**Product:** an electric survey drone that takes off and lands vertically and cruises on a fixed wing.

**Who needs it and why**
- A rental firm hires survey aircraft to mapping crews by the week. Sites have no runway, and crews change often.
- Units come back with hard landings, knocks and lost small parts. Damaged sections must be exchanged singly.

**Goals**
- Carries a 5 kg sensor that looks straight down through a lens up to 55 mm across.
- Surveys for 90 minutes with that load on one charge, with two minutes of hover in all.
- One person assembles it from its cases in 15 minutes, without tools.

**Constraints**
- Take-off mass: 31 kg at most, sensor included.
- Fits a 4.5 m square pad. No packed item is longer than 2.2 m.
- Vertical thrust: at least 1.4 times take-off weight, also near the end of a charge.
- Turns and gusts: 2.5 times its weight.
- Touchdown: 0.5 m/s daily without harm. At 1.5 m/s a cheap spare may be lost, but not the body.
- Ground: firm, level tracks and mown grass.
- Weather: rain and dust to IP54.

**Must fit**
- The firm's 44.4 V charging equipment.
- Sensor trays with M4 screws in two rows 76 mm apart.

**Volume and cost**
- 150 a year.
- Works cost under €14,000 each. Dedicated tooling under €50,000 in total.

**Maker**
- A small builder of plastic and light-alloy equipment.
- It has no laminating room, and its machine for detailed plastic parts takes pieces up to 400 mm long.

# The design

## What the brief asks in newtons

Adding up the parts gives about 28 kg with wiring, so 33 kg with the sensor, not 31. I size everything at 33 kg and report the excess.

- **Hover:** 33 × 9.81 / 4 = 81 N per rotor with four rotors; 113 N at 1.4 times weight.
- **Flight at 2.5 g:** 405 N on each half wing.
- **Touchdown:** ½ × 33 × 1.5² = 37 J. At 0.5 m/s it is 4 J.

## Lifting without a runway

| Choice | Taken | Weighed | Why it loses |
|---|---|---|---|
| Lift and cruise | Four fixed lift rotors, one tail pusher | Tilting rotors | Loaded pivots and drives that hard use will wear |
| | | Tail-sitter | About 1 m² of wing faces the wind on landing: some 74 N at 10 m/s |
| Lift propeller | 23 inch | 20 inch | 15% more induced power |
| | | 28 inch | The rear disc reaches under the wing's trailing edge |
| Wing division | Two halves, joined at the body | One piece | 3.95 m against 2.2 m packed |
| Nylon fittings | Sintered | Injection moulded | 44 different parts at perhaps €5,000 a mould pass the tooling limit |

The rotors hang under two booms, 516 mm from the centreline, so their wake leaves pod and boom behind. Their tips pass about 130 mm from the body. The front and rear motors stand at y 130 and 1210; their midpoint, 670, lies at the wing's mean quarter chord, 671. The sensor sits at y 682, so flying without it hardly moves the balance.

## One motor for five places

A 23-inch disc has 0.268 m². Ideal hover power is 81^1.5 / √(2 × 1.225 × 0.268) = 900 W, or about 1.3 kW at the shaft at 70% efficiency. At 5,500 rpm that is 2.2 N m; the 200 rpm/V motor is rated at 2.5.

At 1.4 times weight it needs 3.1 N m at 6,500 rpm. The motor peaks at 3.8 N m, and 38 V still gives 7,600 rpm unloaded. The controller draws about 63 A, inside its 70 A fuse and 80 A rating. Two 698 bearings carry 113 N of thrust, small beside their static rating of about 0.9 kN.

The pusher uses the same motor. With an assumed lift-to-drag ratio of 14, drag is 23 N; at 25 m/s and 75% propeller efficiency that takes 1.3 N m at 5,700 rpm. One type of spare motor then serves all five places; only the lengths and ends of its leads differ.

Two bought 27 Ah packs hold 44.4 × 54 = 2.4 kWh. Taking 80%, less 0.2 kWh for hover, leaves 1.7 kWh. At about 1 kW that is 100 minutes.

## A wing that comes off by hand

Each half wing slides over a carbon joiner, 28 mm outside and 24 inside. An 8 mm pin sets incidence, and two over-centre latches draw the joint shut. At 2.5 g the joiner sees at most 405 N × 0.84 m = 340 N m, with the lever taken from the centreline, or 340 MPa on its 992 mm³ modulus. A 24 mm tube with the same wall would reach about 480 MPa, and the wing has little depth left for a larger one.

Outboard, two 12 × 2 mm carbon caps on a plywood web take over. The skins are 1 mm polycarbonate, with rigid foam between them against buckling.

Each boom is held up by two M5 thumb screws through the wing. With both rotors pulling, thrust presses its pylon against the wing. Two 12 mm spigots align it before the connectors meet: the rear seat is round, the front one a slot 1.2 mm longer. The tailplane uses the same joint.

A bent aluminium tube runs through the pylon and laps 80 mm into each carbon boom tube. With the load taken at the pylon's front edge, 113 N × 0.46 m = 52 N m. At the slots for the motor leads the modulus falls from 910 to about 490 mm³, giving 106 MPa against about 240 proof.

## Control surfaces

An aileron's hinge moment at 25 m/s and full throw is about 0.3 × 383 Pa × 0.0375 m² × 0.048 m = 0.2 N m. The servo gives 0.35 lasting and 1.05 at stall. Arm and horn are equal and parallel, so this torque passes unchanged. Travel is ±20° on the wing and ±25° on the tail.

## Legs that bend first

Two sprung front legs and a ventral fin make three feet. Each leg is a hardened steel leaf, 21 × 5 mm at its root, inside a nylon fairing. At 800 N on the foot, 107 mm outboard of the bend, the root reaches 980 MPa; the leaf has then stored about 7 J. Beyond that it takes a set. One screw holds it, but this lies under a battery and a glued rubber pad, so the change is a workshop job.

## Making 150 a year

| Pieces | Material | Process and what it asks |
|---|---|---|
| Body, boom and wing skins, hatches | PC, 1 to 1.5 mm | Vacuum formed and routed; halves must draw off a plug |
| Ribs at joints, coamings, pylon cores, winglets | PA12 | Sintered; under 400 mm, so the front coaming is split |
| Frames, deck, webs, plain ribs | Plywood | Laser cut, flat |
| Motor mounts | Aluminium 6061-T6 | Milled in two set-ups |
| Boom splice | Aluminium 6061-T6 | Drawn tube, bent and slotted |
| Payload plate | Aluminium 6061-T6 | Laser cut |
| Coolers | Aluminium 6063-T6 | Sawn from finned extrusion |
| Ailerons, ruddervators | Spruce | Routed from board |
| Leg springs | 42CrMo4 | Laser cut, bent, hardened |
| Joiner, sleeves, spar caps, tail spars, boom tubes | Carbon fibre | Bought |

Motors, controllers, servos, propellers, batteries, radio and latches are bought.

## Power, signals and rain

Both packs feed one power board, which fuses every controller and can cut all five motors from an arming button. The lift controllers sit on finned coolers under the wings. AWG 10 leads pass each wing root and pylon through connectors with 80 A contacts, which mate as the joint closes, so crews handle no loose plugs there.

Foam seals are squeezed by 30% at hatches, roots and pylons. Bonded stub ribs close the body's wing roots, except for the pin holes and the floating sockets, which the fitted wings cover. Filter cloth covers the vents. Two hoses link the pitot probe to its sensor.

## Assembly and service

The deck, the centre sleeve and all frames but the two in the tail are bonded first. The long leads are taped in before the second body half closes. Boards then go in through the hatches. Wings, booms and tailplane are built separately and exchanged separately. The ventral fin can't be yet: it is glued to the body and must get screws instead. Lift controllers come out from below on their coolers, and servos with their covers.

The battery hatch is opened for every change of packs, and socket screws there would call for a key each time. Four sprung M4 thumb screws hold it instead. Each is captive in a retainer bonded into the hatch: it rises 7.5 mm, enough to leave its insert, and stays with the hatch unless it is unscrewed some ten turns further.

## Check against the brief

The changes called for here must be settled before release. The model doesn't have them yet.

- **5 kg sensor, tray and lens:** tray and lens fit on paper; the plywood deck's strength in a hard landing is to be tested. The slots are 76 mm apart and the window is 64 mm. Only about 80 mm of height is free between plate and glass, so the firm must say how tall its sensors are; a taller one needs a deeper bay.
- **31 kg:** missed, at an estimated 33 kg. Polycarbonate over foam is the price of having no laminating room. At least 2 kg must come off: thinner skins, laminated by an outside shop, are to be weighed and priced, moulds included, against both cost limits.
- **90 minutes:** to be tested; 100 calculated.
- **1.4 times thrust:** to be tested on sagged packs.
- **2.5 g:** to be tested by loading a wing.
- **Pad and packing:** met; span 3.95 m of 4.5, longest item 1.94 m of 2.2.
- **15 minutes without tools:** met for the tools. Four latches, six thumb screws and the battery hatch's four captive ones need none. The sensor travels in the body, since its tray and the belly hatch take a key. The time is to be tested.
- **Touchdown:** daily landings on both front legs together are met on paper for the legs, which store 14 J against 10 J; one leg alone stores 7 J, enough for the 4 J while the rotors still carry the weight, but not for the 10 J (4 J + 324 N × 17.5 mm of travel) if they stop at first touch. The flight controller must therefore keep up their lift until the aircraft has stood level and still on all three feet for a second, which is still to be programmed; a tilted landing is to be tested. If a bent leg keeps it from standing level, the pilot stops the rotors by radio. At 1.5 m/s the leaves will bend. The ventral fin has only 3 mm of rubber under it, and stopping within that means 1.5² / (2 × 0.003) = 375 m/s², some 38 g. It must get a sprung or breakaway foot before release; fin and body are then to be tested at both speeds.
- **Ground:** to be tested. The pusher's tip passes only 31 mm above it, so a turning blade would need short grass. To allow any mown grass, the flight controller must run the pusher only from the change to forward flight until the change back to hover; the model has no such control yet.
- **IP54:** to be tested.
- **44.4 V:** met for the voltage, with 12 cells of 3.7 V in series. Whether the firm's chargers fit the packs' AS150 sockets is to be asked.
- **Cost:** not costed; parts and tooling are to be priced, and the sintering machine's hours for 150 aircraft a year worked out. Sintering, formed skins and one common motor serve it, but laminated skins would take back part of that saving.

design.py (build123d, millimetres) builds the pieces and their assembly, and ends with product, the parts list, where each made piece names the folder of its shop programs. Its other words: bodies: what moves as one, the first standing still; joins: how the copies of a body hold; joints: a tree, each at 0 in the pose drawn; loops: pins that close a linkage; order: each copy with the way it comes from, and how far; show: about six seconds of the product at work; carries: the load of its use; yearly: how many are made in a year; spec: the ratings, loads, sizes and flows of such a product; drives: what moves each axis; tools: tool points with their payload; balances: it walks, flies, swims or balances; harnesses: wires and cables with their ends, holds and runs, cut to length. Part 1 of 4:

FILE: design.py
"""Electric lift-plus-cruise VTOL drone. x runs along the span to the left wing, y aft from the nose, z up from the floor."""
from bisect import bisect
from functools import cache
from math import atan2, cos, degrees, hypot, pi, radians, sin, sqrt, tan

from build123d import *


BOND = 0.16  # glue line
SEAM = BOND / 2  # each half shell stops this far from its parting
DRILL_REACH = 4  # each way from a skin's face
LEAD_IN = 0.8

# Fuselage rows: y, half width, keel, crown, fullness
FUSELAGE_ROWS = [(0, 7, 233, 247, 2), (30, 32, 217, 270, 2.15), (80, 61, 198, 303, 2.3), (160, 89, 176, 343, 2.3), (260, 108, 158, 376, 2.3),
                 (380, 118, 148, 396, 2.3), (520, 117, 149, 402, 2.3), (680, 107, 161, 395, 2.3), (850, 91, 178, 379, 2.3), (1000, 75, 196, 363, 2.3),
                 (1160, 58, 214, 344, 2.3), (1320, 45, 228, 327, 2.3), (1480, 37, 238, 317, 2.2), (1620, 35, 245, 317, 2.1), (1730, 35, 250, 320, 2),
                 (1770, 35, 250, 320, 2)]
FUSELAGE_WALL = 1.5
NOSE_Z, TAIL_Y, THRUST_Z, TAIL_D = 240, 1770, 285, 70
PITOT_D, PITOT_BORE, PITOT_OUT, PITOT_IN = 6, 2, 105, 45
STATIC_HOLES, STATIC_BARB = 36, (30, 14)  # behind the tip; y and length of the barb
ROOT_BLEND = 16  # how far the root fairing flares where it meets the flank
VENTS = {"inlet": (1205, 291, 66, 28), "outlet": (1599, 277, 38, 22)}  # y, z, length, height
BREATHERS, BREATHER_D = [(175, 240), (253, 235), (686, 213)], 4  # y, z on each flank
BUTTON, BUTTON_D = (1059, 269), 8
HATCH_PLUGS, HATCH_PLUG_Z, DOME, DOME_Y = (310, 390), 361, (18, 4, 8), 542  # y on each side of the front hatch; dome: across, high, stem
GNSS_Y, GNSS_Z, GNSS_D, GNSS_STEM = 1162, 352, 58, 14
# Leg rows: x, y, z, slope, chord, thickness
LEG_ROWS = [(86, 430, 180, 0, 33, 18.4), (94, 429, 178, 22, 32, 18.4), (103, 427, 171, 42, 29, 19), (114, 422, 157, 55, 26, 19), (131, 412, 128, 61, 23, 17.5),
            (155, 394, 82, 63, 20, 14.5), (178, 377, 36, 64, 16, 12), (191, 367, 8, 65, 14, 10)]
FOOT, FOOT_PAD, SKID = (192, 366), 3, (1726, 30, 5)  # skid: y, length, width
LEAF_T, LEAF_ROOT, LEAF_TIP, LEAF_Y, LEAF_KNEE, LEAF_RADIUS, LEAF_END = 5, 21, 7, 426.5, 103, 30, (192, 367, 8)  # the spring in each leg
LIP_BACK = 0.3  # a fairing's inner lip stops this far ahead of its spring's rear edge
# Ventral fin rows: z, leading edge, trailing edge
FIN_ROWS = [(258, 1425, 1697), (232, 1464, 1701), (198, 1516, 1709), (131, 1578, 1725), (62, 1640, 1742), (24, 1678, 1751), (FOOT_PAD, 1708, 1752)]

# Wing and tail
ROOT_X, ROOT_Y, WING_Z = 150, 537, 308
SKIN = 1
WINGLET_BEND, WINGLET_CANT = 55, 73
# Winglet rows: run from the wing's tip, leading and trailing edge (aft of the root's leading edge), thickness ratio
WINGLET_ROWS = [(23, 161, 328, 0.1), (46, 181, 335, 0.09), (70, 204, 341, 0.08), (100, 222, 347, 0.075), (160, 256, 360, 0.07),
                (220, 291, 372, 0.07), (238, 305, 376, 0.07), (250, 330, 378, 0.07)]
TAIL_Y0, TAIL_Z, DIHEDRAL, TAIL_CENTRE = 1468, 340, 10, 40
TIP_BLOCK, FIN_LEAN, FIN_T = 8, 5, 4
TIP_FIN = [(-4, 2), (60, -42), (140, -40), (154, 152), (110, 149)]  # from the panel's tip leading edge
FIN_SCREWS = (22, 76)
SADDLE_ROWS = [(1392, 3, 306, 316, 2), (1415, 10, 296, 332, 2.2), (1450, 17, 288, 346, 2.4), (1510, 22, 286, 346, 2.8), (1630, 22, 286, 344, 2.8),
               (1690, 14, 292, 343, 2.4), (1722, 3, 306, 334, 2)]
SADDLE_Z, TAIL_SCREWS, TAIL_PLUG_Y = 324, (1511, 1628), 1574

# Booms
BOOM_X, BOOM_D, BOOM_WALL, BOOM_SLOPE, BOOM_TUBE_D = 516, 29, 1.3, 5, 26
PODS = [(128, 240, 1), (1212, 246, -1)]  # y, z, and the way toward the wing
POD_ROWS = [(-93, 3, 3), (-88, 10, 7), (-76, 19, 13), (-48, 34, 23), (0, 44, 29), (47, 36, 24), (87, 22, 17), (108, 16.5, 15), (130, 14.5, 14.5)]  # along, half width, half height
PYLON_ROWS = [(535, 15, 260, 294, 2.1), (565, 16, 263, 305, 2.3), (600, 17, 265, 317, 2.5), (730, 17, 267, 324, 2.5), (830, 17, 264, 322, 2.5),
              (870, 16, 261, 308, 2.3), (900, 15, 258, 292, 2.1)]
PYLON_ENDS, BOOM_SCREWS = (500, 930), (647, 818)
ROTOR_CANT, ROTOR_ANGLES = 6, (28, -4, 23, -1)  # front left, rear left, front right, rear right
LIFT_PROP, PUSHER_PROP, PUSHER_ANGLE = (584, 254), (508, 330), 24.5  # diameter and pitch: 23 x 10 and 20 x 13 inches
BLADE_ROWS = [(0.13, 0.095), (0.22, 0.16), (0.33, 0.185), (0.5, 0.165), (0.7, 0.13), (0.88, 0.09), (0.97, 0.066), (1, 0.03)]  # radius and chord, of the tip radius
HUB_D, HUB_H, HUB_PCD = 32, 8, 20
MOTOR_D, MOTOR_H, STACK, MOTOR_PCD, SHAFT_D, MOTOR_SUNK = 68, 43, 20, 30, 8, 24  # 6220 outrunner; its base lies MOTOR_SUNK under the pod's crown
FLUX_RING_T, TOOTH_W = 1.6, 2.4  # the bell's steel rim behind the magnets; the stator's teeth

# Hatches: y and z on the rim, its slope, top or bottom, the two ends along it and their radii in plan, screws (x, y)
HATCH_SIZES = {"front": (300, 302, 9, 1, (-212, 218), (118, 215), [(0, 209), (0, 391), (60, 471), (-60, 471)]),
               "rear": (980, 335, -5, 1, (-133, 143), (900, 115), [(0, 862), (0, 1112)]),
               "belly": (680, 200, 4.5, -1, (-125, 125), (300, 300), [(40, 575), (-40, 575), (40, 789), (-40, 789)])}
HATCH_GAP, COAMING_LAP, COAMING_LEDGE, COAMING_T, COAMING_SPLIT = 0.7, 9, 8, 1.6, 145
GASKET_FREE, GASKET_T, BOSS_SUNK, SPINE_W, SPINE_T, SPINE_END = 2, 1.4, 1.9, 14, 4, 161
RETAINER_D = 6.4  # neck of the retainers that keep the captive screws in the front hatch

# Inside the fuselage
FRAME_T, FLOOR_Z, DECK_Z = 4, 195, 276
TAPE_W, TAPE_T = 25, 0.5
SEAM_TAPES = {"Front keel": (-1, 23, 545), "Rear keel": (-1, 820, 1757), "Front crown": (1, 520, 839), "Rear crown": (1, 1138, 1757)}  # side, from y, to y
FRAMES = {"Nose": (242, 12), "Battery": (562, 13), "Front spar": (652, 13), "Rear spar": (694, 13), "Bay": (832, 13),
          "Avionics": (1143, 12), "Cone": (1330, 10), "Front tail": (1475, 9), "Rear tail": (1670, 9)}  # y, width of the ring
FLOOR = [(30, 205), (40, 250), (70, 300), (70, 564)]  # half width, y
DECK = [(72, 560), (72, 834), (38, 870), (38, 1145), (28, 1180), (28, 1338)]
BATTERY, BATTERY_X, BATTERY_SOCKET, STRAP_YS, PAD_T = (78, 214, 149), 49, (105, 6.5), (382, 492), 1
BATTERY_STOP, SPACER_L, SPACER_PEG = (16, 10.5), 28, (4.5, 14.5)  # stop: length, height; pegs: diameter, apart
GEAR_BLOCK, LEG_TANG, LEG_SCREW_X = (200, 46), 28, 42
POWER_BOARD, POWER_BOARD_Y, FLIGHT_BOARD, FLIGHT_BOARD_Y, BOARD_T, BOARD_EDGE, BOARD_CORNER = (130, 220), 700, (70, 100), 925, 1.6, 5, 3
POWER_HOLES = [(x, y) for x in (60, -60) for y in (-70, 85)]  # all four lie over the belly hatch
BATTERY_PADS, PAD_PITCH, PAD_HOLE = [(26, -96), (-26, -96)], 14, 5  # for AWG 8; ahead of the wing's sleeve, so the leads never pass it
FLIGHT_HOLES = [(x, y) for x in (30, -30) for y in (-45, 45)]
PILLAR_H, DAMPER, PAYLOAD_DAMPER, PLATE_T = 8, (9, 14, 3), (15, 15, 4), 2  # dampers: diameter, height, thread
PAYLOAD_PLATE, PAYLOAD_HOLES, PAYLOAD_Y, PAYLOAD_T = (100, 180), (84, 164), 682, 3
WINDOW_D, GLASS, GLASS_Z = 64, (72, 2), 31  # the payload looks down through the belly hatch
RADIO, RADIO_Y, AIRSPEED, AIRSPEED_Y, AERIAL, AERIAL_Y = (36, 56, 13), 1030, (18, 22, 12), 222, (6, 150), 1645
ESC, ESC_SCREWS, SINK_BASE, SINK_FIN = (31, 72, 17), 48, 2.5, 1.5
PUSHER_ESC_Y, ESC_PLATE, ESC_PILLARS, SHOE_X = 1201, (50, -105, 65), (26, -99), 12.5  # the plate's width, front and rear end
PLATE_FINS, PLATE_FIN_H, SHOE_PLAY = (18, 24.25), 14, 0.3
OUTLET, OUTLET_XY, DATA_OUTLET, DATA_OUTLET_XY = (10.2, 13, 5.2), (-60, 745), (16, 12, 6), (60, 745)  # XT30 and JST GH
FIREWALL_T, FIREWALL_SPIGOT, FIREWALL_BORE, FIREWALL_SCREW, FIREWALL_EYE, LEAD_R, LEAD_HOLE = 4, 12, 58, 7, 16, 20.5, 15

# Inside the wing, tail and booms
JOINER_Y, JOINER_Z, JOINER_D, SLEEVE_D, CRADLE_X, CRADLE_T = 673, 317.5, 28, 30, 94, 6
PIN_Y, PIN_Z, PIN_D, PIN_L = 580, 313, 8, 40
RIB_T, RIBS, WIRE_WAY, CAP, SPAR_FROM, SPAR_L = 3, (420, 886, 1240, 1450), 0.63, (12, 2), 5.5, 1695
NOSE_TAPE, RIB_NOSE, RIB_STUB = 0.04, 0.045, 0.38  # parts of the chord: where the tape ends, and where inner and outer ribs begin
CORES = {"inner nose": (32, 349, RIB_NOSE, 0.27), "inner rear": (32, 349, 0.475, 0.9), "outer nose": (423, 1702, RIB_NOSE, 0.375),
         "outer rear": (423, 883, 0.48, 0.9)}  # from and to along the span, from and to in parts of the chord
CORE_ROOF, CORE_BAY, CORE_GROOVE = 5, 0.76, 8
COOLER, COOLER_XY, COOLER_FINS, COOLER_SCREWS, COOLER_FRAME_T, ESC_PITCH = (136, 72), (326, 753), (14, 8, 10), (126, 52), 8, 34  # fins: count, pitch, height
HINGE_BLOCK = (14, 11, 5)  # width, length, depth under the hinge line
WEB_T, WEB_BACK, SPIGOT, TAIL_RIB, TAIL_SPAR_D, TAIL_SPAR_IN, TAIL_SPAR_L = 4, 3, 14, 260, 8, 26, 440
HINGE_SUNK, HINGE_D, HINGE_L, HINGE_W, SKIN_BACK, FLAP_NOSE, FLAP_BEVEL = 3, 3, 17, 5, 1, 0.7, 30
SERVO, SERVO_AXIS, SERVO_LUGS = (32, 30, 10), (-38, -5), [(-35, -12), (3, -18)]  # 10 mm wing servo; its output from the hinge line
SERVO_REAR, SERVO_LUG_W = 7, 6  # the case's rear side from the output; its square lugs
SERVO_WINDOW, LEVER, LEVER_LEAN, HORN_T, HORN_FOOT = (-48, 17, -66, -24), 20, 12, 2.5, (8, 22, -1)
PLUG_L, MOTOR_PLUG_L, TAIL_PLUG_L, PLUG_PAIR, FLOAT_BUSH = 53, 39, 31, 8.4, 1.5  # D-sub shells B, A and E, and their seats apart: 6.4 between mated flanges
PLUG_Y, ROOT_PLUG_Z, BOOM_PLUG_Z, MOTOR_PLUG_PITCH, SEAL_W = 764, 316, 299, 41, 3
PYLON_SEAL_FREE, PYLON_SEAL_T = 3, 2.1
LATCH_PARTS, KEEPER_X, KEEPER_SCREWS, LATCH_SCREWS, LATCH_REACH, LATCH_LIFT = (0.225, 0.79), 140, 13, (9, 19), 10, 0.15
BOOM_POSTS, TAIL_POSTS, POST_D = (336.5, 324.5), (356.5, 353.5), 10  # heights under the thumb screws
BOOM_PILOTS, TAIL_PILOT, PILOT_D = (306, 313), 333, 12  # heights of the spigots that locate booms and tailplane before their plugs meet
PILOT_PLAY, PILOT_SLOT, POST_BORE = 0.2, 1.2, 5.5  # the front seat and its screw hole are longer than wide by PILOT_SLOT
PILOT_HOLES = (14, 12.5)  # in a wing's lower skin, over the pylon
THUMB_SCREWS = {"Front boom": 40, "Rear boom": 20, "Tail": 30}
PYLON_CORE, TUBE_FROM, POD_FORMER = (590, 845), 42, (50, 58)
SPLICE_D, SPLICE_WALL, SPLICE_Z, SPLICE_LAP, SPLICE_RADIUS, SPLICE_SLOT = 23.81, 3, 281, 80, 120, (30, 12, 4)  # 15/16 inch tube; slot: length, width, shift
MOUNT_W, MOUNT_T, MOUNT_SHOULDER, MOUNT_DROP, MOUNT_CORNER, MOUNT_EYE = 38, 10, (38, 46), 20, 14, 16
COLLAR_D, COLLAR_END, MOUNT_DUCT, MOUNT_WINDOW = 29.5, 84, 20, (22, 18, 5)


# ---------------------------------------------------------------- shapes that several pieces share

def box(x0, x1, y0, y1, z0, z1):
    return Solid.make_box(x1 - x0, y1 - y0, z1 - z0, Plane((x0, y0, z0)))


def rod(d, z0, z1, at=Location()):
    return at * Solid.make_cylinder(d / 2, z1 - z0, Plane((0, 0, z0)))


def point(at, x=0, y=0, z=0):
    return (at * Pos(x, y, z)).position


def way(at, x=0, y=0, z=0):
    return point(at, x, y, z) - at.position


def flipped(v):
    return Vector(-v.X, v.Y, v.Z)


def across(at):
    """The same place on the right-hand side."""
    return Plane(flipped(at.position), flipped(way(at, x=-1)), flipped(way(at, z=1))).location


def both(places, turn=Location()):
    """The left-hand places, then the right-hand ones."""
    return [*places, *(across(at) * turn for at in places)]


def other_hand(part):
    with BuildPart() as right:
        mirror(part, about=Plane.YZ)
    return right.part


def laid_flat(part, at):
    """A slanting piece in a frame of its own, in which it lies flat."""
    with BuildPart() as flat:
        add(part.transform_shape(Plane(at).forward_transform))
    return flat.part


def curve(points, closed=False):
    return Edge.make_spline([Vector(p) for p in points], periodic=closed, parameters=list(range(len(points) + closed)))


def ring(*edges):
    """Closes a chain of edges with straight lines."""
    links = [Edge.make_line(a @ 1, b @ 0) if (a @ 1 - b @ 0).length > 1e-6 else None for a, b in zip(edges, (*edges[1:], edges[0]))]
    return Wire([e for pair in zip(edges, links) for e in pair if e])


def sideways(outline, reach=200):
    """A side view, drawn at x = 0, as a solid through both sides."""
    return Solid.extrude(Pos(-reach, 0, 0) * Face(outline), (2 * reach, 0, 0))


class Batten:
    """Smooth curves through rows, over their first column. They never overshoot, unless faired like a bent batten."""

    def __init__(self, rows, fair=False):
        self.rows, self.ys = rows, [r[0] for r in rows]
        steps = [b - a for a, b in zip(self.ys, self.ys[1:])]
        rates = [[(v - u) / h for u, v in zip(a, b)] for a, b, h in zip(rows, rows[1:], steps)]
        self.slopes = [rates[0], *([2 * p * q / (p + q) if p * q > 0 else 0 for p, q in zip(a, b)] for a, b in zip(rates, rates[1:])), rates[-1]]
        for _ in range(20 * fair):
            self.slopes[0] = [(3 * r - s) / 2 for r, s in zip(rates[0], self.slopes[1])]
            for k, (g, h) in enumerate(zip(steps, steps[1:]), 1):
                self.slopes[k] = [(h * (3 * p - a) + g * (3 * q - b)) / (2 * (g + h))
                                  for p, q, a, b in zip(rates[k - 1], rates[k], self.slopes[k - 1], self.slopes[k + 1])]

    def row(self, y):
        k = min(max(bisect(self.ys, y) - 1, 0), len(self.ys) - 2)
        h = self.ys[k + 1] - self.ys[k]
        t = (y - self.ys[k]) / h
        return [(1 + 2 * t) * (1 - t) ** 2 * a + t * (1 - t) ** 2 * h * p + t * t * (3 - 2 * t) * b + t * t * (t - 1) * h * q
                for a, b, p, q in zip(self.rows[k], self.rows[k + 1], self.slopes[k], self.slopes[k + 1])][1:]


def filled(rows, between=3):
    """The rows with more between them, for a loft that doesn't wander."""
    batten = Batten([(k, *row) for k, row in enumerate(rows)])
    return [batten.row(k / between) for k in range((len(rows) - 1) * between + 1)]


class Hull(Batten):
    """A streamlined body along y through its rows. inset is a depth under its outer face."""

    def __init__(self, rows, stations, fair=False):
        super().__init__(rows, fair)
        self.stations = stations

    def sizes(self, y, inset=0):
        """Half width, half height, height of the middle, fullness."""
        wide, keel, crown, full = self.row(y)
        side, under, over, _ = (inset * hypot(1, b - a) for a, b in zip(self.row(y - 0.5), self.row(y + 0.5)))
        return max(wide - side, 0.4), max((crown - over - keel - under) / 2, 0.4), (crown - over + keel + under) / 2, full

    def half_width(self, y, z, inset=0):
        wide, high, mid, full = self.sizes(y, inset)
        return wide * max(1 - abs((z - mid) / high) ** full, 0) ** (1 / full)

    def height(self, x, y, side=1, inset=0):
        wide, high, mid, full = self.sizes(y, inset)
        return mid + side * high * max(1 - abs(x / wide) ** full, 0) ** (1 / full)

    def on_flank(self, y, z):
        x = self.half_width
        normal = Vector(2, x(y - 1, z) - x(y + 1, z), x(y, z - 1) - x(y, z + 1))
        return Plane((x(y, z), y, z), Vector(0, 0, 1).cross(normal), normal).location

    def on_crown(self, x, y, side=1):
        z = lambda u, v: self.height(u, v, side)
        return Plane((x, y, z(x, y)), z_dir=Vector(z(x - 1, y) - z(x + 1, y), z(x, y - 1) - z(x, y + 1), 2) * side).location

    def points(self, y, inset, seam=0):
        """Round a section from the right flank over the crown."""
        wide, high, mid, full = self.sizes(y, inset)
        turns = [(-cos(k * pi / 12), sin(k * pi / 12)) for k in range(24)]
        return [Vector(seam + (wide - seam) * c * (r := (abs(c) ** full + abs(s) ** full) ** (-1 / full)), y, mid + high * s * r) for c, s in turns]

    def section(self, y, inset=0):
        return Wire([curve(self.points(y, inset), closed=True)])

    def flank(self, y, inset=0):
        """The left half of a section, from the seam at the crown to the seam at the keel."""
        points = self.points(y, inset, SEAM)
        pace = curve(points, closed=True).geom_adaptor().DN(6, 1).X()
        return Edge.make_spline(points[6:19], [Vector(pace, 0, 0), Vector(-pace, 0, 0)], parameters=list(range(13)), scale=False)

    def half_shell(self, wall):
        return Solid.make_loft([ring(self.flank(y), self.flank(y, wall).reversed()) for y in self.stations])

    @cache
    def solid(self, inset=0, y0=-1e4, y1=1e4):
        first, last = max(bisect(self.stations, y0) - 3, 0), bisect(self.stations, y1) + 3
        return Solid.make_loft([self.section(y, inset) for y in self.stations[first:last]])


def spaced(*marks):
    """Stations from marks that alternate place, step, place."""
    out = []
    for a, step, b in zip(marks[::2], marks[1::2], marks[2::2]):
        count = max(round((b - a) / step), 1)
        out += [a + (b - a) * k / count for k in range(count)]
    return [*out, marks[-1]]


def foil_point(part, side, chord, camber, thick, out=0):
    """y and z on a NACA four-digit section at that part of its chord, out beyond the inside of the skin."""
    def spot(u):
        t = u * u
        mean = camber * (1 - ((t - 0.4) / (0.4 if t < 0.4 else 0.6)) ** 2)
        half = 5 * thick * (0.2969 * u - 0.126 * t - 0.3516 * t ** 2 + 0.2843 * t ** 3 - 0.1036 * t ** 4)
        return Vector(t * chord, (mean + side * half) * chord + side * SEAM * t)
    here = spot(sqrt(part))
    along = (spot(sqrt(part) + 1e-4) - spot(sqrt(part) - 1e-4)).normalized()
    return here.X - side * along.Y * out, here.Y + side * along.X * out


def foil_points(side, chord, camber, thick, out=0, start=0, end=1):
    return [foil_point((sqrt(start) + (sqrt(end) - sqrt(start)) * k / 14) ** 2, side, chord, camber, thick, out) for k in range(15)]


def foil(chord, camber, thick, out=0, start=0, end=1):
    """The section in the YZ plane, its leading edge at the origin."""
    upper, lower = ([(0, y, z) for y, z in foil_points(side, chord, camber, thick, out, start, end)] for side in (1, -1))
    return ring(curve(upper[::-1]), curve(lower)) if start else ring(curve(upper[::-1] + lower[1:]))


class Panel:
    """A straight-tapered left wing or tail panel: x runs out along it from the leading edge of its root."""

    def __init__(self, at, span, root, tip, sweep, camber, thick, spar, hinge, flap_from, flap_to, hinges, horn, throw, droop):
        self.at, self.span, self.root, self.tip, self.sweep, self.camber, self.thick = at, span, root, tip, sweep, camber, thick
        self.spar, self.hinge, self.flap_from, self.flap_to = spar, hinge, flap_from, flap_to
        self.hinges, self.horn, self.throw, self.droop = hinges, horn, throw, droop

    def chord(self, x):
        return self.root + (self.tip - self.root) * x / self.span

    def nose(self, x):
        return Pos(x, self.sweep * x / self.span, 0)

    def spot(self, x, part, side, out=0):
        return point(self.nose(x), 0, *foil_point(part, side, self.chord(x), self.camber, self.thick, out))

    def middle(self, x, part):
        return (self.spot(x, part, 1) + self.spot(x, part, -1)) / 2

    def depth(self, x, part):
        return (self.spot(x, part, 1) - self.spot(x, part, -1)).Z

    def part_at(self, x, y):
        return (y - self.nose(x).position.Y) / self.chord(x)

    def on_skin(self, x, part, side=1, out=SKIN):
        """A place on the skin: x along the span, z outward."""
        here = self.spot(x, part, side, out)
        along = self.spot(x + 1, part, side, out) - here
        return Plane(here, along, along.cross(self.spot(x, part + 1e-3, side, out) - here) * side).location

    def section(self, x, out=0, start=0, end=1):
        return self.nose(x) * foil(self.chord(x), self.camber, self.thick, out, start, end)

    def solid(self, x0, x1, out=0, start=0, end=1):
        return Solid.make_loft([self.section(x, out, start, end) for x in (x0, x1)], ruled=True)

    @cache
    def hinge_at(self, x):
        """On the hinge line: x along it, y along the top of the control surface at neutral."""
        top = self.spot(x, self.hinge, 1, SKIN)
        along = self.spot(x + 1, self.hinge, 1, SKIN) - top
        return Plane(top, along, along.cross(self.spot(x, 1, 1, SKIN) - top)).location * Pos(0, 0, -HINGE_SUNK)

    def level_at(self, x):
        """The same place, with y in the panel's own plane."""
        along = way(self.hinge_at(x), x=1)
        return Plane(self.hinge_at(x).position, along, along.cross(Vector(0, 0, 1).cross(along))).location

    def flap_at(self, x):
        return self.hinge_at(x) * Rot(-self.droop, 0, 0)


def boom_rows():
    rise, radius, rows = tan(radians(BOOM_SLOPE)), BOOM_D / 2, list(PYLON_ROWS)
    for (y, z, inward), end in zip(PODS, PYLON_ENDS):
        straight = [(along, radius, radius) for along in (POD_ROWS[-1][0] + 20, abs(end - y) - 20, abs(end - y))]
        rows += [(y + inward * along, wide, z + along * rise - high, z + along * rise + high, 2.2 if wide > 20 else 2) for along, wide, high in POD_ROWS + straight]
    return sorted(rows)


FUSELAGE = Hull(FUSELAGE_ROWS, spaced(0, 5, 15, 7.5, 30, 12, 80, 20, 160, 33, 260, 55, 1620, 37, 1730, 20, TAIL_Y), fair=True)
BOOM = Hull(boom_rows(), spaced(35, 2.5, 40, 6, 52, 10, 80, 14, 290, 27, 480, 17, 600, 29, 830, 17, 950, 25, 1050, 14, 1260, 10, 1288, 6, 1300, 2.5, 1305))
SADDLE = Hull(SADDLE_ROWS, spaced(SADDLE_ROWS[0][0], 11, SADDLE_ROWS[-1][0]))
WING = Panel(Pos(ROOT_X, ROOT_Y, WING_Z), span=1718, root=355, tip=173, sweep=148, camber=0.03, thick=0.115,
             spar=0.45, hinge=0.78, flap_from=890, flap_to=1668, hinges=(930, 1180, 1400, 1620), horn=1150, throw=20, droop=10)
TAIL = Panel(Pos(0, TAIL_Y0, TAIL_Z) * Rot(0, -DIHEDRAL, 0) * Pos(TAIL_CENTRE, 0, 0), span=392, root=252, tip=146, sweep=162, camber=0, thick=0.09,
             spar=0.3, hinge=0.72, flap_from=20, flap_to=392, hinges=(50, 190, 350), horn=130, throw=25, droop=0)

POD_AT = [Pos(0, y, z) * Rot(0, 0, 90 - 90 * inward) * Rot(BOOM_SLOPE, 0, 0) for y, z, inward in PODS]  # in a boom; y points to the wing
POD_CROWN = max(high for _, _, high in POD_ROWS)
BOOM_AT = both([Pos(BOOM_X, 0, 0)])


def motor_seat(lean):
    """The motor's base in its pod, z along the thrust."""
    return Pos(0, 0, POD_CROWN) * Rot(0, lean * ROTOR_CANT, 0) * Pos(0, 0, -MOTOR_SUNK)


LIFT_AT = both([BOOM_AT[0] * pod * motor_seat(inward) for pod, (_, _, inward) in zip(POD_AT, PODS)])
PUSHER_AT = Pos(0, TAIL_Y + BOND + FIREWALL_T, THRUST_Z) * Rot(90, 0, 0)
MOTOR_AT = [*LIFT_AT, PUSHER_AT]
BELL_AT = [at * Rot(0, 0, angle) for at, angle in zip(MOTOR_AT, (*ROTOR_ANGLES, -PUSHER_ANGLE))]
PROP_AT = [at * Pos(0, 0, -MOTOR_H - HUB_H / 2) for at in BELL_AT]


def fairing_point(x, part, side, inset=0):
    """On the root fairing: the wing's root section, flaring into the flank."""
    def grown(out):
        return WING.at.position + WING.spot(0, part, side, out) + Vector(0, -4, 2.2 * side) * part ** 6
    far = grown(ROOT_BLEND) + Vector(0, 0.3, -0.5 * side) * ROOT_BLEND * part ** 4
    reach, spread = ROOT_X - FUSELAGE.half_width(far.Y, far.Z), far - grown(0)

    def flare(at):
        t = (ROOT_X - at) / reach
        steep = 0.15 * t + 0.85 * t ** 3
        return spread * (steep / (1 + (steep / 1.8) ** 3) ** (1 / 3))
    here = grown(FUSELAGE_WALL - inset * hypot(1, (flare(x + 1) - flare(x)).length)) + flare(x)
    return Vector(x, here.Y, here.Z)


@cache
def root_fairing(inset=0, last=ROOT_X + 7):
    spots, sections = [((k / 14) ** 2, 1 if k < 0 else -1) for k in range(-14, 15)], []
    for x in spaced(60 - inset, 7, last):
        line = curve([fairing_point(x, *spot, inset) for spot in spots])
        a, b = line @ 1, line @ 0
        sections.append(ring(line, Edge.make_three_point_arc(a, (a + b) / 2 + (0, 0.43 * (b - a).length, 0), b)))
    return Solid.make_loft(sections)


def winglet_body(out, start=0, end=1, first=BOND, last=WINGLET_ROWS[-1][0]):
    rows, sections = Batten([(0, WING.sweep, WING.sweep + WING.tip, WING.thick), *WINGLET_ROWS]), []
    for run in spaced(first, 9, last):
        nose, tail, thick = rows.row(run)
        angle = min(degrees(run / WINGLET_BEND), WINGLET_CANT)
        beyond = run - radians(angle) * WINGLET_BEND
        at = Pos(WING.span, nose, WINGLET_BEND) * Rot(0, -angle, 0) * Pos(beyond, 0, -WINGLET_BEND)
        sections.append(at * foil(tail - nose, WING.camber * (1 - angle / 100), thick, out, start, end))
    return Solid.make_loft(sections)


def fin_body(out, start=0, end=1, rows=FIN_ROWS):
    return Solid.make_loft([Pos(0, nose, z) * Rot(0, 90, 0) * foil(tail - nose, 0, 0.075 + 3 / (tail - nose), out, start, end) for z, nose, tail in filled(rows)])


def tail_centre_body(out, start=0, end=1):
    """The trough of the V, between the two panels."""
    shape = foil(TAIL.chord(-BOND), 0, TAIL.thick, out, start, end)
    root = TAIL.at * TAIL.nose(-BOND)
    middle = Pos(0, TAIL_Y0 - 10, TAIL_Z + 3.5) * foil(TAIL.root + 8, 0, TAIL.thick, out, start, end)
    return Solid.make_loft([across(root) * shape, middle, root * shape])


def leg_section(x, y, z, slope, chord, thick):
    return Pos(x, y, z) * Rot(0, slope, 0) * Wire([curve([(0, chord / 2 * cos(k * pi / 8), thick / 2 * sin(k * pi / 8)) for k in range(16)], closed=True)])


def propeller(diameter, pitch, hand, slim=1):
    """Two blades on a hub, thrust along z; hand 1 turns anticlockwise about z."""
    tip = diameter / 2
    rows = [(10, 20, 0.3, 0), (19, 21, 0.27, 3)]
    rows += [(r * tip, c * tip * slim, 0.07 + 0.012 / r, min(degrees(atan2(pitch, 2 * pi * r * tip)), 95 * r)) for r, c in BLADE_ROWS]
    blade = Solid.make_loft([Pos(r, 0, 0) * Rot(0, 0, 180) * Rot(-twist, 0, 0) * Pos(0, -chord * (0.5 if r < 20 else 0.38), 0) * foil(chord, 0.02, thick)
                             for r, chord, thick, twist in rows])
    with BuildPart() as prop:
        Cylinder(HUB_D / 2, HUB_H)
        with PolarLocations(0, 2):
            add(blade if hand > 0 else blade.mirror(Plane.XZ))
        Hole(SHAFT_D / 2 + 0.05)
        with PolarLocations(HUB_PCD / 2, 4, 45):
            Hole(3.2 / 2)
    return prop.part


def crossing(inside, a, b):
    """Where a test that holds at a stops holding, on the way to b."""
    for _ in range(30):
        a, b = ((a + b) / 2, b) if inside((a + b) / 2) else (a, (a + b) / 2)
    return a


class Hatch:
    """A lid cut from the fuselage's skin. Its own frame has the rim at z = 0 and z outward."""

    def __init__(self, y, z, slope, side, ends, radii, screws):
        self.at, self.ends, self.radii = Pos(0, y, z) * Rot(slope, 90 - 90 * side, 0), ends, radii
        self.screws = [FUSELAGE.on_crown(u, v, side) for u, v in screws]
        self.own_screws = [self.at.inverse() * at for at in self.screws]

    def hull(self, inset):
        return self.at.inverse() * FUSELAGE.solid(inset)

    def edge(self, k, x):
        """y of the front (0) or rear (1) edge."""
        return self.ends[k] - (2 * k - 1) * (self.radii[k] - sqrt(max(self.radii[k] ** 2 - x * x, 0)))

    def covers(self, x, y, z):
        p = point(self.at, x, y, z)
        return abs(p.X) < FUSELAGE.half_width(p.Y, p.Z, FUSELAGE_WALL)

    def opening(self, margin=HATCH_GAP):
        """Its side view, larger all round by margin."""
        sides = []
        for k, outward in enumerate((-1, 1)):
            corner = crossing(lambda x: self.covers(x, self.edge(k, x), 0), 0, 115)
            sides.append([Vector(0, (y := self.edge(k, x)) + outward * margin, crossing(lambda z: self.covers(x, y, z), 0, 150) - margin)
                          for x in (corner, 0.75 * corner, 0)])
        front, rear = Edge.make_three_point_arc(*sides[0][::-1]), Edge.make_three_point_arc(*sides[1])
        a, b = rear @ 1 + 6 * (rear % 1), front @ 0 - 6 * (front % 0)  # the cut runs on through the crown
        return ring(front, rear, Edge.make_line(a, a + (0, 0, 150)), Edge.make_line(b + (0, 0, 150), b))


def grid(at, wide, long):
    return [at * Pos(x * wide / 2, y * long / 2, 0) for x in (1, -1) for y in (-1, 1)]


def pair(at, apart):
    return [at * Pos(x * apart / 2, 0, 0) for x in (1, -1)]


def bolt_circle(at, d):
    return [at * Rot(0, 0, 45 + 90 * k) * Pos(d / 2, 0, 0) for k in range(4)]


def keeper_at(part):
    here = fairing_point(KEEPER_X, part, 1)
    along = fairing_point(KEEPER_X + 5, part, 1) - fairing_point(KEEPER_X - 5, part, 1)
    return Plane(here, along, along.cross(fairing_point(KEEPER_X, part + 1e-3, 1) - here)).location * Pos(0, 0, LATCH_LIFT + 0.05)


def latch_at(part):
    """On the wing, where its loop just draws on the keeper's hook."""
    at = WING.on_skin(0, part) * Pos(0, 0, LATCH_LIFT)
    return at * Pos(point((WING.at * at).inverse() * keeper_at(part), z=5).X + LATCH_REACH, 0, 0)


def servo_at(panel):
    return panel.level_at(panel.horn) * Pos(-2.2, *SERVO_AXIS)


def arm_at(panel):
    """The servo's arm stays parallel to the horn."""
    return Pos(point(panel.level_at(panel.horn), 0, *SERVO_AXIS) - panel.hinge_at(panel.horn).position) * panel.flap_at(panel.horn) * Rot(LEVER_LEAN, 0, 0)


def pushrod_at(panel):
    level = panel.level_at(panel.horn)
    return Pos(way(arm_at(panel), z=-LEVER)) * level * Pos(HORN_T / 2, 0, 0) * Rot(degrees(atan2(-SERVO_AXIS[1], -SERVO_AXIS[0])), 0, 0)


def cover_screws(panel):
    x0, x1, y0, y1 = SERVO_WINDOW
    spots = [point(panel.level_at(panel.horn), x, y, -13) for x in (x0 + 4, x1 - 4) for y in (y0 + 4, y1 - 4)]
    return [panel.on_skin(p.X, panel.part_at(p.X, p.Y), -1) for p in spots]


def splice_corners():
    """The centre line of a boom's splice: its front end, both bends, its rear end."""
    ends = [point(at, z=length - SPLICE_LAP) for at, length in map(boom_tube, (0, 1))]
    return [ends[0], *(Vector(0, y + inward * (SPLICE_Z - z) / tan(radians(BOOM_SLOPE)), SPLICE_Z) for y, z, inward in PODS), ends[1]]


def boom_tube(k):
    """Its place in the boom, with z toward the wing, and its length."""
    length = round(abs(PYLON_CORE[k] - PODS[k][0]) / cos(radians(BOOM_SLOPE)) - TUBE_FROM - 2)
    return POD_AT[k] * Pos(0, TUBE_FROM, 0) * Rot(-90, 0, 0), length


OVER, ABOUT, OUTWARD = Rot(0, 180, 0), Rot(0, 0, 180), Rot(0, 90, 0)
HATCHES = {name: Hatch(*sizes) for name, sizes in HATCH_SIZES.items()}
IN_WING = WING.at.inverse()
STUB_X = ROOT_X - SEAM
SLEEVE_L = RIBS[0] - RIB_T / 2
JOINER_AT, PIN_AT = Pos(0, JOINER_Y, JOINER_Z) * OUTWARD, Pos(ROOT_X - PIN_L / 2, PIN_Y, PIN_Z) * OUTWARD
MATE = Pos(0, 0, PLUG_PAIR) * Rot(180, 0, 0)
ROOT_SOCKET = Pos(STUB_X, PLUG_Y, ROOT_PLUG_Z) * Plane.YZ.location
MOTOR_PLUG_YS = (PLUG_Y - MOTOR_PLUG_PITCH / 2, PLUG_Y + MOTOR_PLUG_PITCH / 2)
BOOM_SOCKETS = [Pos(BOOM_X, y, BOOM_PLUG_Z) * Rot(0, 0, 90) * MATE for y in MOTOR_PLUG_YS]
BOOM_POCKET = MOTOR_PLUG_PITCH + MOTOR_PLUG_L + 2
SPLICE_SLOT_YS = (MOTOR_PLUG_YS[0] - SPLICE_SLOT[2], MOTOR_PLUG_YS[1] + SPLICE_SLOT[2])
COOLER_AT = WING.on_skin(COOLER_XY[0] - ROOT_X, WING.part_at(COOLER_XY[0] - ROOT_X, COOLER_XY[1] - ROOT_Y), -1, -BOND)
TAIL_SOCKET = Pos(0, TAIL_PLUG_Y, SADDLE_Z) * Rot(0, 0, 90)
KEEPER_AT, LATCH_AT = [keeper_at(part) for part in LATCH_PARTS], [latch_at(part) for part in LATCH_PARTS]
KEEPER_SCREW_AT = [screw for at in KEEPER_AT for screw in pair(at * Rot(0, 0, 90), KEEPER_SCREWS)]
LATCH_SCREW_AT = [at * Pos(x, 0, 0) for at in LATCH_AT for x in LATCH_SCREWS]
BREATHER_AT, BUTTON_AT = [FUSELAGE.on_flank(*spot) for spot in BREATHERS], FUSELAGE.on_flank(*BUTTON)
HATCH_PLUG_AT, DOME_AT = both([FUSELAGE.on_flank(y, HATCH_PLUG_Z) for y in HATCH_PLUGS]), Pos(0, DOME_Y, FUSELAGE.height(0, DOME_Y) + BOND)
FIREWALL_SCREW_AT = [at * OUTWARD for at in bolt_circle(PUSHER_AT * Pos(0, 0, FIREWALL_T + FIREWALL_SCREW), TAIL_D)]
FIN_PEG_AT = [Pos(0, y, FUSELAGE.height(0, y, -1)) * OVER for y in (1505, 1600)]
AERIAL_AT = Pos(0, AERIAL_Y, FUSELAGE.height(0, AERIAL_Y, -1)) * OVER
PITOT_AT, STATIC_AT = Pos(0, -PITOT_OUT, NOSE_Z) * Rot(-90, 0, 0), Pos(0, STATIC_BARB[0], NOSE_Z + 2) * Rot(-45, 0, 0)
TIP_FIN_AT = Pos(TAIL.span + TIP_BLOCK, TAIL.sweep, 0) * Rot(0, DIHEDRAL + FIN_LEAN, 0) * Plane.YZ.location
TAIL_SPAR_AT = Plane(TAIL.middle(-TAIL_SPAR_IN, TAIL.spar), z_dir=TAIL.middle(1, TAIL.spar) - TAIL.middle(0, TAIL.spar)).location
SPAR_SWEEP = degrees(atan2(WING.middle(1, WING.spar).Y - WING.middle(0, WING.spar).Y, 1))
SPAR_AT = Pos(SPAR_FROM, WING.middle(SPAR_FROM, WING.spar).Y, 0) * Rot(0, 0, SPAR_SWEEP) * Plane.XZ.location
LEG_Y, LEG_Z = LEG_ROWS[0][1:3]
LEAF_ANGLE = degrees(atan2(LEG_Z - LEAF_END[2], LEAF_END[0] - LEAF_KNEE))
LEAF_SET_BACK = LEAF_RADIUS * tan(radians(LEAF_ANGLE / 2))
LEAF_L = hypot(LEAF_END[0] - LEAF_KNEE, LEG_Z - LEAF_END[2]) - LEAF_SET_BACK
KNEE_AT = Pos(LEAF_KNEE - LEAF_SET_BACK, 0, LEG_Z - LEAF_RADIUS)
LEAF_AT = KNEE_AT * Rot(0, LEAF_ANGLE, 0) * Pos(0, 0, LEAF_RADIUS)
LEG_AT, WINGLET_AT = Pos(LEG_TANG, LEG_Y, LEG_Z) * Rot(0, 50, -15), Pos(WING.span, WING.sweep, 0) * Rot(0, -66, 20)
POWER_AT, FLIGHT_AT = Pos(0, POWER_BOARD_Y, DECK_Z + PILLAR_H), Pos(0, FLIGHT_BOARD_Y, DECK_Z + DAMPER[1])
PAYLOAD_AT, OUTLET_AT = Pos(0, PAYLOAD_Y, DECK_Z - FRAME_T - PAYLOAD_DAMPER[1]) * OVER, Pos(*OUTLET_XY, DECK_Z - FRAME_T) * OVER
RADIO_AT, AIRSPEED_AT, ESC_PLATE_AT = (Pos(0, y, z + PILLAR_H) for y, z in ((RADIO_Y, DECK_Z), (AIRSPEED_Y, FLOOR_Z), (PUSHER_ESC_Y, DECK_Z)))
POWER_POSTS, FLIGHT_POSTS = ([at * Pos(*spot) for spot in holes] for at, holes in ((POWER_AT, POWER_HOLES), (FLIGHT_AT, FLIGHT_HOLES)))
PAYLOAD_POSTS, ESC_POSTS = grid(PAYLOAD_AT, *PAYLOAD_HOLES), pair(ESC_PLATE_AT * Pos(0, ESC_PILLARS[1]), ESC_PILLARS[0])
RADIO_POSTS, AIRSPEED_POSTS = pair(RADIO_AT, RADIO[0] + 8), pair(AIRSPEED_AT, AIRSPEED[0] + 8)
DATA_OUTLET_AT = Pos(*DATA_OUTLET_XY, DECK_Z - FRAME_T) * OVER
ESC_AT = [*both([WING.at * COOLER_AT * Pos(0, y * ESC_PITCH / 2, 0) * Rot(0, 0, 90) for y in (1, -1)]), ESC_PLATE_AT * Pos(0, 0, SINK_BASE) * Rot(180, 0, 0)]
ESC_SCREW_AT = [screw for at in ESC_AT for screw in pair(at * Rot(0, 0, 90), ESC_SCREWS)]
BATTERY_AT = both([Pos(BATTERY_X, FRAMES["Battery"][0] - FRAME_T / 2 - BATTERY[1], FLOOR_Z + PAD_T)])
STOP_AT = Pos(0, BATTERY_AT[0].position.Y - 0.5 - BATTERY_STOP[0] / 2, FLOOR_Z)
STOP_PEG_AT, STRAP_AT = pair(STOP_AT, 2 * BATTERY_X), [Pos(0, y, FLOOR_Z) for y in STRAP_YS]


def drilled(holes):
    """Cutters for holes through a skin, each given as its place (z outward) and diameter."""
    return [rod(d, -DRILL_REACH, DRILL_REACH, at) for at, d in holes]


def plug_seat(at, length):
    """Cutters for a D-sub connector: room for the pair, a window for its body and pilot holes."""
    return [at * box(-length / 2 - 1, length / 2 + 1, -7, 7, 0, PLUG_PAIR + 6), at * box(6.5 - length / 2, length / 2 - 6.5, -5.8, 5.8, -15, 1),
            *(rod(1.8, -8, 1, screw) for screw in pair(at, length - 6))]


def seal_ring(at, length, z0, z1):
    """A band round the mouth of a connector's pocket of that length."""
    with BuildPart() as band:
        with BuildSketch(Plane.XY.offset(z0)):
            RectangleRounded(length + 2 + 2 * SEAL_W, 16 + 2 * SEAL_W, SEAL_W + 2)
            RectangleRounded(length + 2, 16, 2, mode=Mode.SUBTRACT)
        extrude(amount=z1 - z0)
    return at * band.part


def seal_recess(plug, length, wide=17 + 2 * SEAL_W):
    return plug * box(-length / 2 - SEAL_W - 2.5, length / 2 + SEAL_W + 2.5, -wide / 2, wide / 2, PLUG_PAIR - GASKET_T, PLUG_PAIR + 1)


def pilot(at, length):
    """A spigot with a lead-in, down from its top."""
    r = PILOT_D / 2
    return at * turned((0, 0), (r - LEAD_IN, 0), (r, -LEAD_IN), (r, -length), (0, -length))


def pilot_seats(posts, pilots):
    """Cutters for two spigots and their screws. The rear seat, nearer the plugs, locates; the front one is a slot along y."""
    cutters = []
    for (front, rear), d, over in ((posts, POST_BORE, 1), (pilots, PILOT_D + PILOT_PLAY, 0)):
        with BuildPart() as slot:
            with BuildSketch(Plane(front).offset(over)):
                SlotCenterToCenter(PILOT_SLOT, d, rotation=90)
            extrude(amount=-50)
        cutters += [slot.part, rod(d, -50, over, rear)]
    return cutters


# ---------------------------------------------------------------- fuselage

def side_view(y, z, long, high, radius):
    with BuildSketch(Plane.YZ) as outline:
        with Locations((y, z)):
            RectangleRounded(long, high, radius)
    return outline.sketch.face().outer_wire()


def flank_windows():
    """Side views of what is routed through each fuselage half, besides the hatch openings."""
    return {"inlet vent": side_view(*VENTS["inlet"][:2], *(v - 7 for v in VENTS["inlet"][2:]), 4),
            "outlet vent": side_view(*VENTS["outlet"][:2], *(v - 7 for v in VENTS["outlet"][2:]), 4),
            "leg": side_view(LEAF_Y, LEG_Z, LEAF_ROOT + 3, LEAF_T + 3, 3.2)}


def fuselage_holes():
    crown = [(DOME_Y, DOME[2] + 0.2), (GNSS_Y, GNSS_STEM + 0.5), (TAIL_PLUG_Y, 20), *((y, POST_D + 1) for y in TAIL_SCREWS)]
    return [*((at, BREATHER_D + 0.1) for at in BREATHER_AT), *((at, 3.4) for at in KEEPER_SCREW_AT + FIREWALL_SCREW_AT if at.position.X > 0),
            *((at, 8.5) for at in FIN_PEG_AT), (AERIAL_AT, AERIAL[0] + 0.2), *((Pos(0, y, FUSELAGE.height(0, y)), d) for y, d in crown)]


@cache
def fuselage_half():
    with BuildPart() as fairing:
        add(root_fairing(last=ROOT_X - BOND))
        add(FUSELAGE.solid(FUSELAGE_WALL / 2, ROOT_Y - 30, ROOT_Y + WING.root + 30), mode=Mode.SUBTRACT)
    with BuildPart() as half:
        add([FUSELAGE.half_shell(FUSELAGE_WALL), fairing.part])
        add(root_fairing(FUSELAGE_WALL), mode=Mode.SUBTRACT)
        add([hatch.at * sideways(hatch.opening()) for hatch in HATCHES.values()], mode=Mode.SUBTRACT)
        add([sideways(outline) for outline in flank_windows().values()] + drilled(fuselage_holes()), mode=Mode.SUBTRACT)
    return half.part


def make_left_fuselage_shell():
    with BuildPart() as shell:
        add(fuselage_half())
        add(drilled([(BUTTON_AT, BUTTON_D + 0.1)]), mode=Mode.SUBTRACT)
    return shell.part


def make_right_fuselage_shell():
    return other_hand(fuselage_half())


def make_seam_tape(name):
    # Bonded into the right half; the left half laps on it
    side, y0, y1 = SEAM_TAPES[name]
    with BuildPart() as tape:
        add(box(-TAPE_W / 2, TAPE_W / 2, y0, y1, *sorted((DECK_Z if y1 > ROOT_Y + WING.root else NOSE_Z, NOSE_Z + side * 200))))
        add(FUSELAGE.solid(FUSELAGE_WALL + BOND), mode=Mode.INTERSECT)
        add(FUSELAGE.solid(FUSELAGE_WALL + BOND + TAPE_T), mode=Mode.SUBTRACT)
        for at, d in fuselage_holes():
            if abs(at.position.X) < 1 and y0 < at.position.Y < y1:
                add(rod(d, -2 * DRILL_REACH, DRILL_REACH, at), mode=Mode.SUBTRACT)
    return tape.part


def hatch_holes(name):
    hatch = HATCHES[name]
    screw_d = RETAINER_D + BOND if name == "front" else 4.5
    return [(at, screw_d) for at in hatch.own_screws] + [(hatch.at.inverse() * at, BREATHER_D + 0.1) for at in HATCH_PLUG_AT if name == "front"]


def make_hatch(name):
    hatch = HATCHES[name]
    with BuildPart() as lid:
        with BuildSketch():
            for end, radius, inward, mode in zip(hatch.ends, hatch.radii, (1, -1), (Mode.ADD, Mode.INTERSECT)):
                with Locations((0, end + inward * 1000)):
                    SlotOverall(2000, 2 * radius, rotation=90, mode=mode)
        extrude(amount=150)
        add(hatch.hull(0), mode=Mode.INTERSECT)
        add(hatch.hull(FUSELAGE_WALL), mode=Mode.SUBTRACT)
        add(drilled(hatch_holes(name)), mode=Mode.SUBTRACT)
        if name == "belly":
            add(rod(WINDOW_D, 0, 150), mode=Mode.SUBTRACT)
    return lid.part


def make_window_bezel():
    # A flat seat for the payload's window, inside the belly hatch
    with BuildPart() as bezel:
        add(rod(GLASS[0] + 8, GLASS_Z - GLASS[1] - 1, 150))
        add(HATCHES["belly"].hull(FUSELAGE_WALL + BOND), mode=Mode.INTERSECT)
        add([rod(WINDOW_D, 0, 150), rod(GLASS[0] + 2, 0, GLASS_Z)], mode=Mode.SUBTRACT)
    return bezel.part


@cache
def make_coaming(name):
    # The joggled flange round an opening, with the bosses for its lid's screws
    hatch, seat = HATCHES[name], FUSELAGE_WALL + GASKET_T
    screws = hatch.own_screws[2:] if name == "front" else hatch.own_screws
    with BuildPart() as window:
        add(sideways(hatch.opening(-COAMING_LEDGE), 210))
        for at in screws:
            with Locations((at.position.X, at.position.Y + (14 if at.position.Y > 0 else -14), 0)):
                Box(SPINE_W, 42, 600, mode=Mode.SUBTRACT)
        if name == "front":
            add(box(-SPINE_W / 2, SPINE_W / 2, SPINE_END - 15, 300, 0, 300), mode=Mode.SUBTRACT)
    with BuildPart() as joggle:
        add(sideways(hatch.opening(HATCH_GAP + 0.5), 210))
        add(hatch.hull(seat), mode=Mode.SUBTRACT)
    with BuildPart() as coaming:
        add(sideways(hatch.opening(COAMING_LAP)))
        add(window.part, mode=Mode.SUBTRACT)
        add(hatch.hull(FUSELAGE_WALL + BOND), mode=Mode.INTERSECT)
        add(hatch.hull(seat + COAMING_T), mode=Mode.SUBTRACT)
        add(joggle.part, mode=Mode.SUBTRACT)
        add([rod(10, -11, -BOSS_SUNK, at) for at in screws])
        add([rod(5, -12, 0, at) for at in screws], mode=Mode.SUBTRACT)
    return coaming.part


def make_front_coaming(end):
    """The long coaming is made in a fore (-1) and an aft (1) part."""
    with BuildPart() as part:
        add(make_coaming("front"))
        split(bisect_by=Plane((0, COAMING_SPLIT + end * SEAM, 0), z_dir=(0, end, 0)))
    return part.part


def make_hatch_spine():
    # Bridges the front opening between the batteries
    hatch, top = HATCHES["front"], FUSELAGE_WALL + GASKET_T + COAMING_T + SEAM
    with BuildPart() as spine:
        add(box(-SPINE_W / 2, SPINE_W / 2, hatch.ends[0] - 5, SPINE_END, 0, 150))
        add(hatch.hull(top), mode=Mode.INTERSECT)
        add(hatch.hull(top + SPINE_T), mode=Mode.SUBTRACT)
        add([rod(10, -11, -BOSS_SUNK, at) for at in hatch.own_screws[:2]])
        add([rod(5, -12, 0, at) for at in hatch.own_screws[:2]], mode=Mode.SUBTRACT)
    return spine.part


def make_hatch_seal(name):
    hatch = HATCHES[name]
    with BuildPart() as seal:
        add(sideways(hatch.opening(-1)))
        add(sideways(hatch.opening(-5), 210), mode=Mode.SUBTRACT)
        add(hatch.hull(FUSELAGE_WALL + GASKET_T - GASKET_FREE), mode=Mode.INTERSECT)
        add(hatch.hull(FUSELAGE_WALL + GASKET_T), mode=Mode.SUBTRACT)
    return seal.part

def make_frame(name):
    y, width = FRAMES[name]
    face = min((y - FRAME_T / 2, y + FRAME_T / 2), key=lambda v: sum(FUSELAGE.sizes(v)[:2]))
    outer, relieved, inner = (Face(Plane.XZ.offset(-face).to_local_coords(FUSELAGE.section(face, FUSELAGE_WALL + inset)))
                              for inset in (BOND, GASKET_T + COAMING_T + BOND, width))
    sill, hanging = DECK_Z - FRAME_T, (Align.CENTER, Align.MAX)
    with BuildSketch() as windows:
        add(inner)
        if DECK[0][1] < y < DECK[-1][1]:
            with Locations((0, sill)):
                Rectangle(300, 12, align=hanging, mode=Mode.SUBTRACT)
        if y < FLOOR[-1][1]:
            with Locations((0, FLOOR_Z - FRAME_T)):
                Rectangle(300, 100, align=hanging, mode=Mode.SUBTRACT)
    with BuildSketch() as bilge:
        with Locations((0, FLOOR_Z + 10)):
            Rectangle(300, 100, align=hanging)
        add(relieved, mode=Mode.SUBTRACT)
        with Locations((0, FLOOR_Z - FRAME_T - 16)):
            Rectangle(300, 100, align=hanging)
    with BuildPart() as frame:
        with BuildSketch():
            add(outer)
            add(windows.sketch, mode=Mode.SUBTRACT)
            with Locations(*((0, FUSELAGE.height(TAPE_W / 2, face, side, FUSELAGE_WALL + 2 * BOND + TAPE_T) + 5 * side) for side in (1, -1))):
                Rectangle(300, 10, mode=Mode.SUBTRACT)  # flats under the seam tapes
            if "spar" in name:  # clear of the mission bay
                with Locations((0, sill - 12)):
                    Rectangle(300, 200, align=hanging, mode=Mode.SUBTRACT)
            if name == "Battery":  # it stands on the belly coaming
                add(bilge.sketch, mode=Mode.SUBTRACT)
            if name == "Nose":  # clear of the hatch
                with Locations((0, sill + 200)):
                    Rectangle(300, 200, align=hanging, mode=Mode.SUBTRACT)
        extrude(amount=FRAME_T / 2, both=True)
    return frame.part


def tray(edge, windows, holes):
    with BuildPart() as board:
        with BuildSketch():
            Polygon(*edge, *((-x, y) for x, y in edge[::-1]), align=None)
            for x, y, wide, long in windows:
                with Locations((x, y)):
                    RectangleRounded(wide, long, 8, mode=Mode.SUBTRACT)
            for at, d in holes:
                with Locations((at.position.X, at.position.Y)):
                    Circle(d / 2, mode=Mode.SUBTRACT)
        extrude(amount=FRAME_T / 2, both=True)
    return board.part


def make_deck():
    holes = [(at, 3.4) for at in POWER_POSTS + FLIGHT_POSTS + ESC_POSTS + RADIO_POSTS] + [(at, 4.5) for at in PAYLOAD_POSTS]
    return tray(DECK, [(0, POWER_BOARD_Y + 54, 56, 80), (0, FLIGHT_BOARD_Y, 36, 66)], holes)


def floor_blank():
    return tray(FLOOR, [(x, y, 36, long) for x in (-32, 32) for y, long in ((376, 50), (505, 80))],
                [(at, 3.4) for at in AIRSPEED_POSTS] + [(at, POST_D + 0.2) for at in STOP_PEG_AT]
                + [(peg, SPACER_PEG[0] + 0.3) for at in STRAP_AT for peg in pair(at, SPACER_PEG[1])])


def make_battery_floor():
    with BuildPart() as floor:
        add(floor_blank())
        with Locations(*pair(Pos(0, LEAF_Y, FRAME_T / 2), 2 * LEG_SCREW_X)):
            CounterSinkHole(4.5 / 2, 9 / 2, counter_sink_angle=90)
    return floor.part


def make_battery_stop():
    # Each pack slides aft over it and drops behind it
    with BuildPart() as stop:
        Box(2 * FLOOR[-1][0], *BATTERY_STOP, align=(Align.CENTER, Align.CENTER, Align.MIN))
        chamfer(stop.edges().filter_by(Axis.X).group_by(Axis.Z)[-1].sort_by(Axis.Y)[0], 6)
        add([rod(POST_D, -FRAME_T, 0, at) for at in pair(Pos(), 2 * BATTERY_X)])
        Box(12, 2 * BATTERY_STOP[0], 15, mode=Mode.SUBTRACT)  # tunnel for the airspeed lead and its plug
    return stop.part


def make_battery_spacer():
    # Stands between the packs under each strap, which draws both against it; it lifts out for the power board
    wide, standing = 2 * BATTERY_X - BATTERY[0], (Align.CENTER, Align.CENTER, Align.MIN)
    with BuildPart() as spacer:
        Box(wide, SPACER_L, BATTERY[2] + PAD_T, align=standing)
        chamfer(spacer.edges().filter_by(Axis.Z), 1.5)
        add([rod(SPACER_PEG[0], -FRAME_T, 0, at) for at in pair(Pos(), SPACER_PEG[1])])
        with Locations((0, 0, 16)):
            Box(wide - 4, SPACER_L - 4, BATTERY[2], align=standing, mode=Mode.SUBTRACT)
        Box(9, SPACER_L, 26, mode=Mode.SUBTRACT)  # tunnel for the airspeed lead
    return spacer.part


def make_sleeve_cradle():
    with BuildPart() as cradle:
        with BuildSketch():
            Rectangle(FRAMES["Rear spar"][0] - FRAMES["Front spar"][0] - FRAME_T - BOND, 54)
            Circle((SLEEVE_D + BOND) / 2, mode=Mode.SUBTRACT)
        extrude(amount=CRADLE_T / 2, both=True)
    return cradle.part


@cache
def make_left_stub_rib():
    # Bonded all round, from the leading to the trailing edge, it shuts the root fairing against rain
    with BuildPart() as rib:
        add(box(KEEPER_X - 4, STUB_X, ROOT_Y - 10, ROOT_Y + WING.root + 10, 280, 360))
        add(root_fairing(FUSELAGE_WALL + BOND), mode=Mode.INTERSECT)
        add(rod(SLEEVE_D + BOND, 0, ROOT_X, JOINER_AT), mode=Mode.SUBTRACT)
        with BuildSketch(Plane.YZ), Locations((PIN_Y, PIN_Z)):
            SlotCenterToCenter(1, PIN_D + 0.25)  # the pin sets only the incidence
        extrude(amount=ROOT_X, mode=Mode.SUBTRACT)
        add([sideways(side_view(y, 316.5, long, 22, 9), STUB_X - 2) for y, long in ((622, 52), (712, 32))], mode=Mode.SUBTRACT)
        add(plug_seat(ROOT_SOCKET, PLUG_L)[1:] + [rod(2.3, -11, 0, at) for at in KEEPER_SCREW_AT], mode=Mode.SUBTRACT)
    return rib.part


def make_nose_bush():
    axis = Pos(0, 0, NOSE_Z) * Rot(-90, 0, 0)
    with BuildPart() as bush:
        add(Solid.make_loft([FUSELAGE.section(y, FUSELAGE_WALL + BOND) for y in (4, 13, 22)]))
        add([rod(9, -1, 6, axis), rod(12, -4, -0.3, axis)])
        add(rod(PITOT_D + BOND, -5, 30, axis), mode=Mode.SUBTRACT)
    return bush.part


def make_tube(d, wall, length):
    with BuildPart() as tube:
        with BuildSketch():
            Circle(d / 2)
            Circle(d / 2 - wall, mode=Mode.SUBTRACT)
        extrude(amount=length)
    return tube.part


def leaf_outline():
    """The tapered part of a leg's spring, in the flat: from the end of its bend, and y."""
    return [(0, LEAF_Y - LEAF_ROOT / 2), (LEAF_L, LEAF_END[1] - LEAF_TIP / 2), (LEAF_L, LEAF_END[1] + LEAF_TIP / 2), (0, LEAF_Y + LEAF_ROOT / 2)]


def leaf_body(play=0, aft=0):
    """A leg's spring; with play, and run out aft, the slot for it."""
    knee, thick = KNEE_AT.position, LEAF_T + 2 * play
    with BuildPart() as leaf:
        with BuildSketch(Plane.YZ.offset(knee.X)) as root, Locations((LEAF_Y + aft / 2, LEG_Z)):
            Rectangle(LEAF_ROOT + 2 * play + aft, thick)
        extrude(amount=LEG_TANG - knee.X)
        revolve(root.sketch.faces(), Axis(knee, (0, 1, 0)), LEAF_ANGLE)
        with BuildSketch(Plane(LEAF_AT)):
            Polygon(*((run + play * bool(run), y + more) for (run, y), more in zip(leaf_outline(), (-play, -play, play + aft, play + aft))), align=None)
        extrude(amount=thick / 2, both=True)
    return leaf.part


@cache
def make_left_leg_spring():
    with BuildPart() as leaf:
        add(leaf_body())
        with Locations((LEG_SCREW_X, LEAF_Y, LEG_Z)):
            Hole(4 / 2)
    return leaf.part


def make_gear_block():
    (wide, long), top = GEAR_BLOCK, FLOOR_Z - FRAME_T
    with BuildPart() as block:
        add(box(-wide / 2, wide / 2, LEG_Y - long / 2, LEG_Y + long / 2, 100, FLOOR_Z))
        add(FUSELAGE.solid(FUSELAGE_WALL + BOND), mode=Mode.INTERSECT)  # bonded all round each leg hole, which it shuts
        with Locations((0, LEG_Y, FLOOR_Z)):
            Box(2 * FLOOR[-1][0] + 1, 2 * long, 2 * FRAME_T, mode=Mode.SUBTRACT)
        with Locations(*pair(Pos(0, LEAF_Y, LEG_Z), 2 * LEG_TANG + wide)):
            Box(wide, LEAF_ROOT + 0.3, LEAF_T + 0.3, mode=Mode.SUBTRACT)
        with BuildSketch(Plane.XZ.offset(-LEG_Y)):
            with Locations((0, top - 20)):
                RectangleRounded(2 * LEG_TANG - 10, 26, 6)
        extrude(amount=long, both=True, mode=Mode.SUBTRACT)
        split(bisect_by=Plane.XY.offset(FUSELAGE.height(TAPE_W / 2, LEG_Y, -1, FUSELAGE_WALL + 3 * BOND + TAPE_T)))  # clear of the seam tape
        add([rod(4.5, -18, 1, at) for at in pair(Pos(0, LEAF_Y, top), 2 * LEG_SCREW_X)], mode=Mode.SUBTRACT)
    return block.part
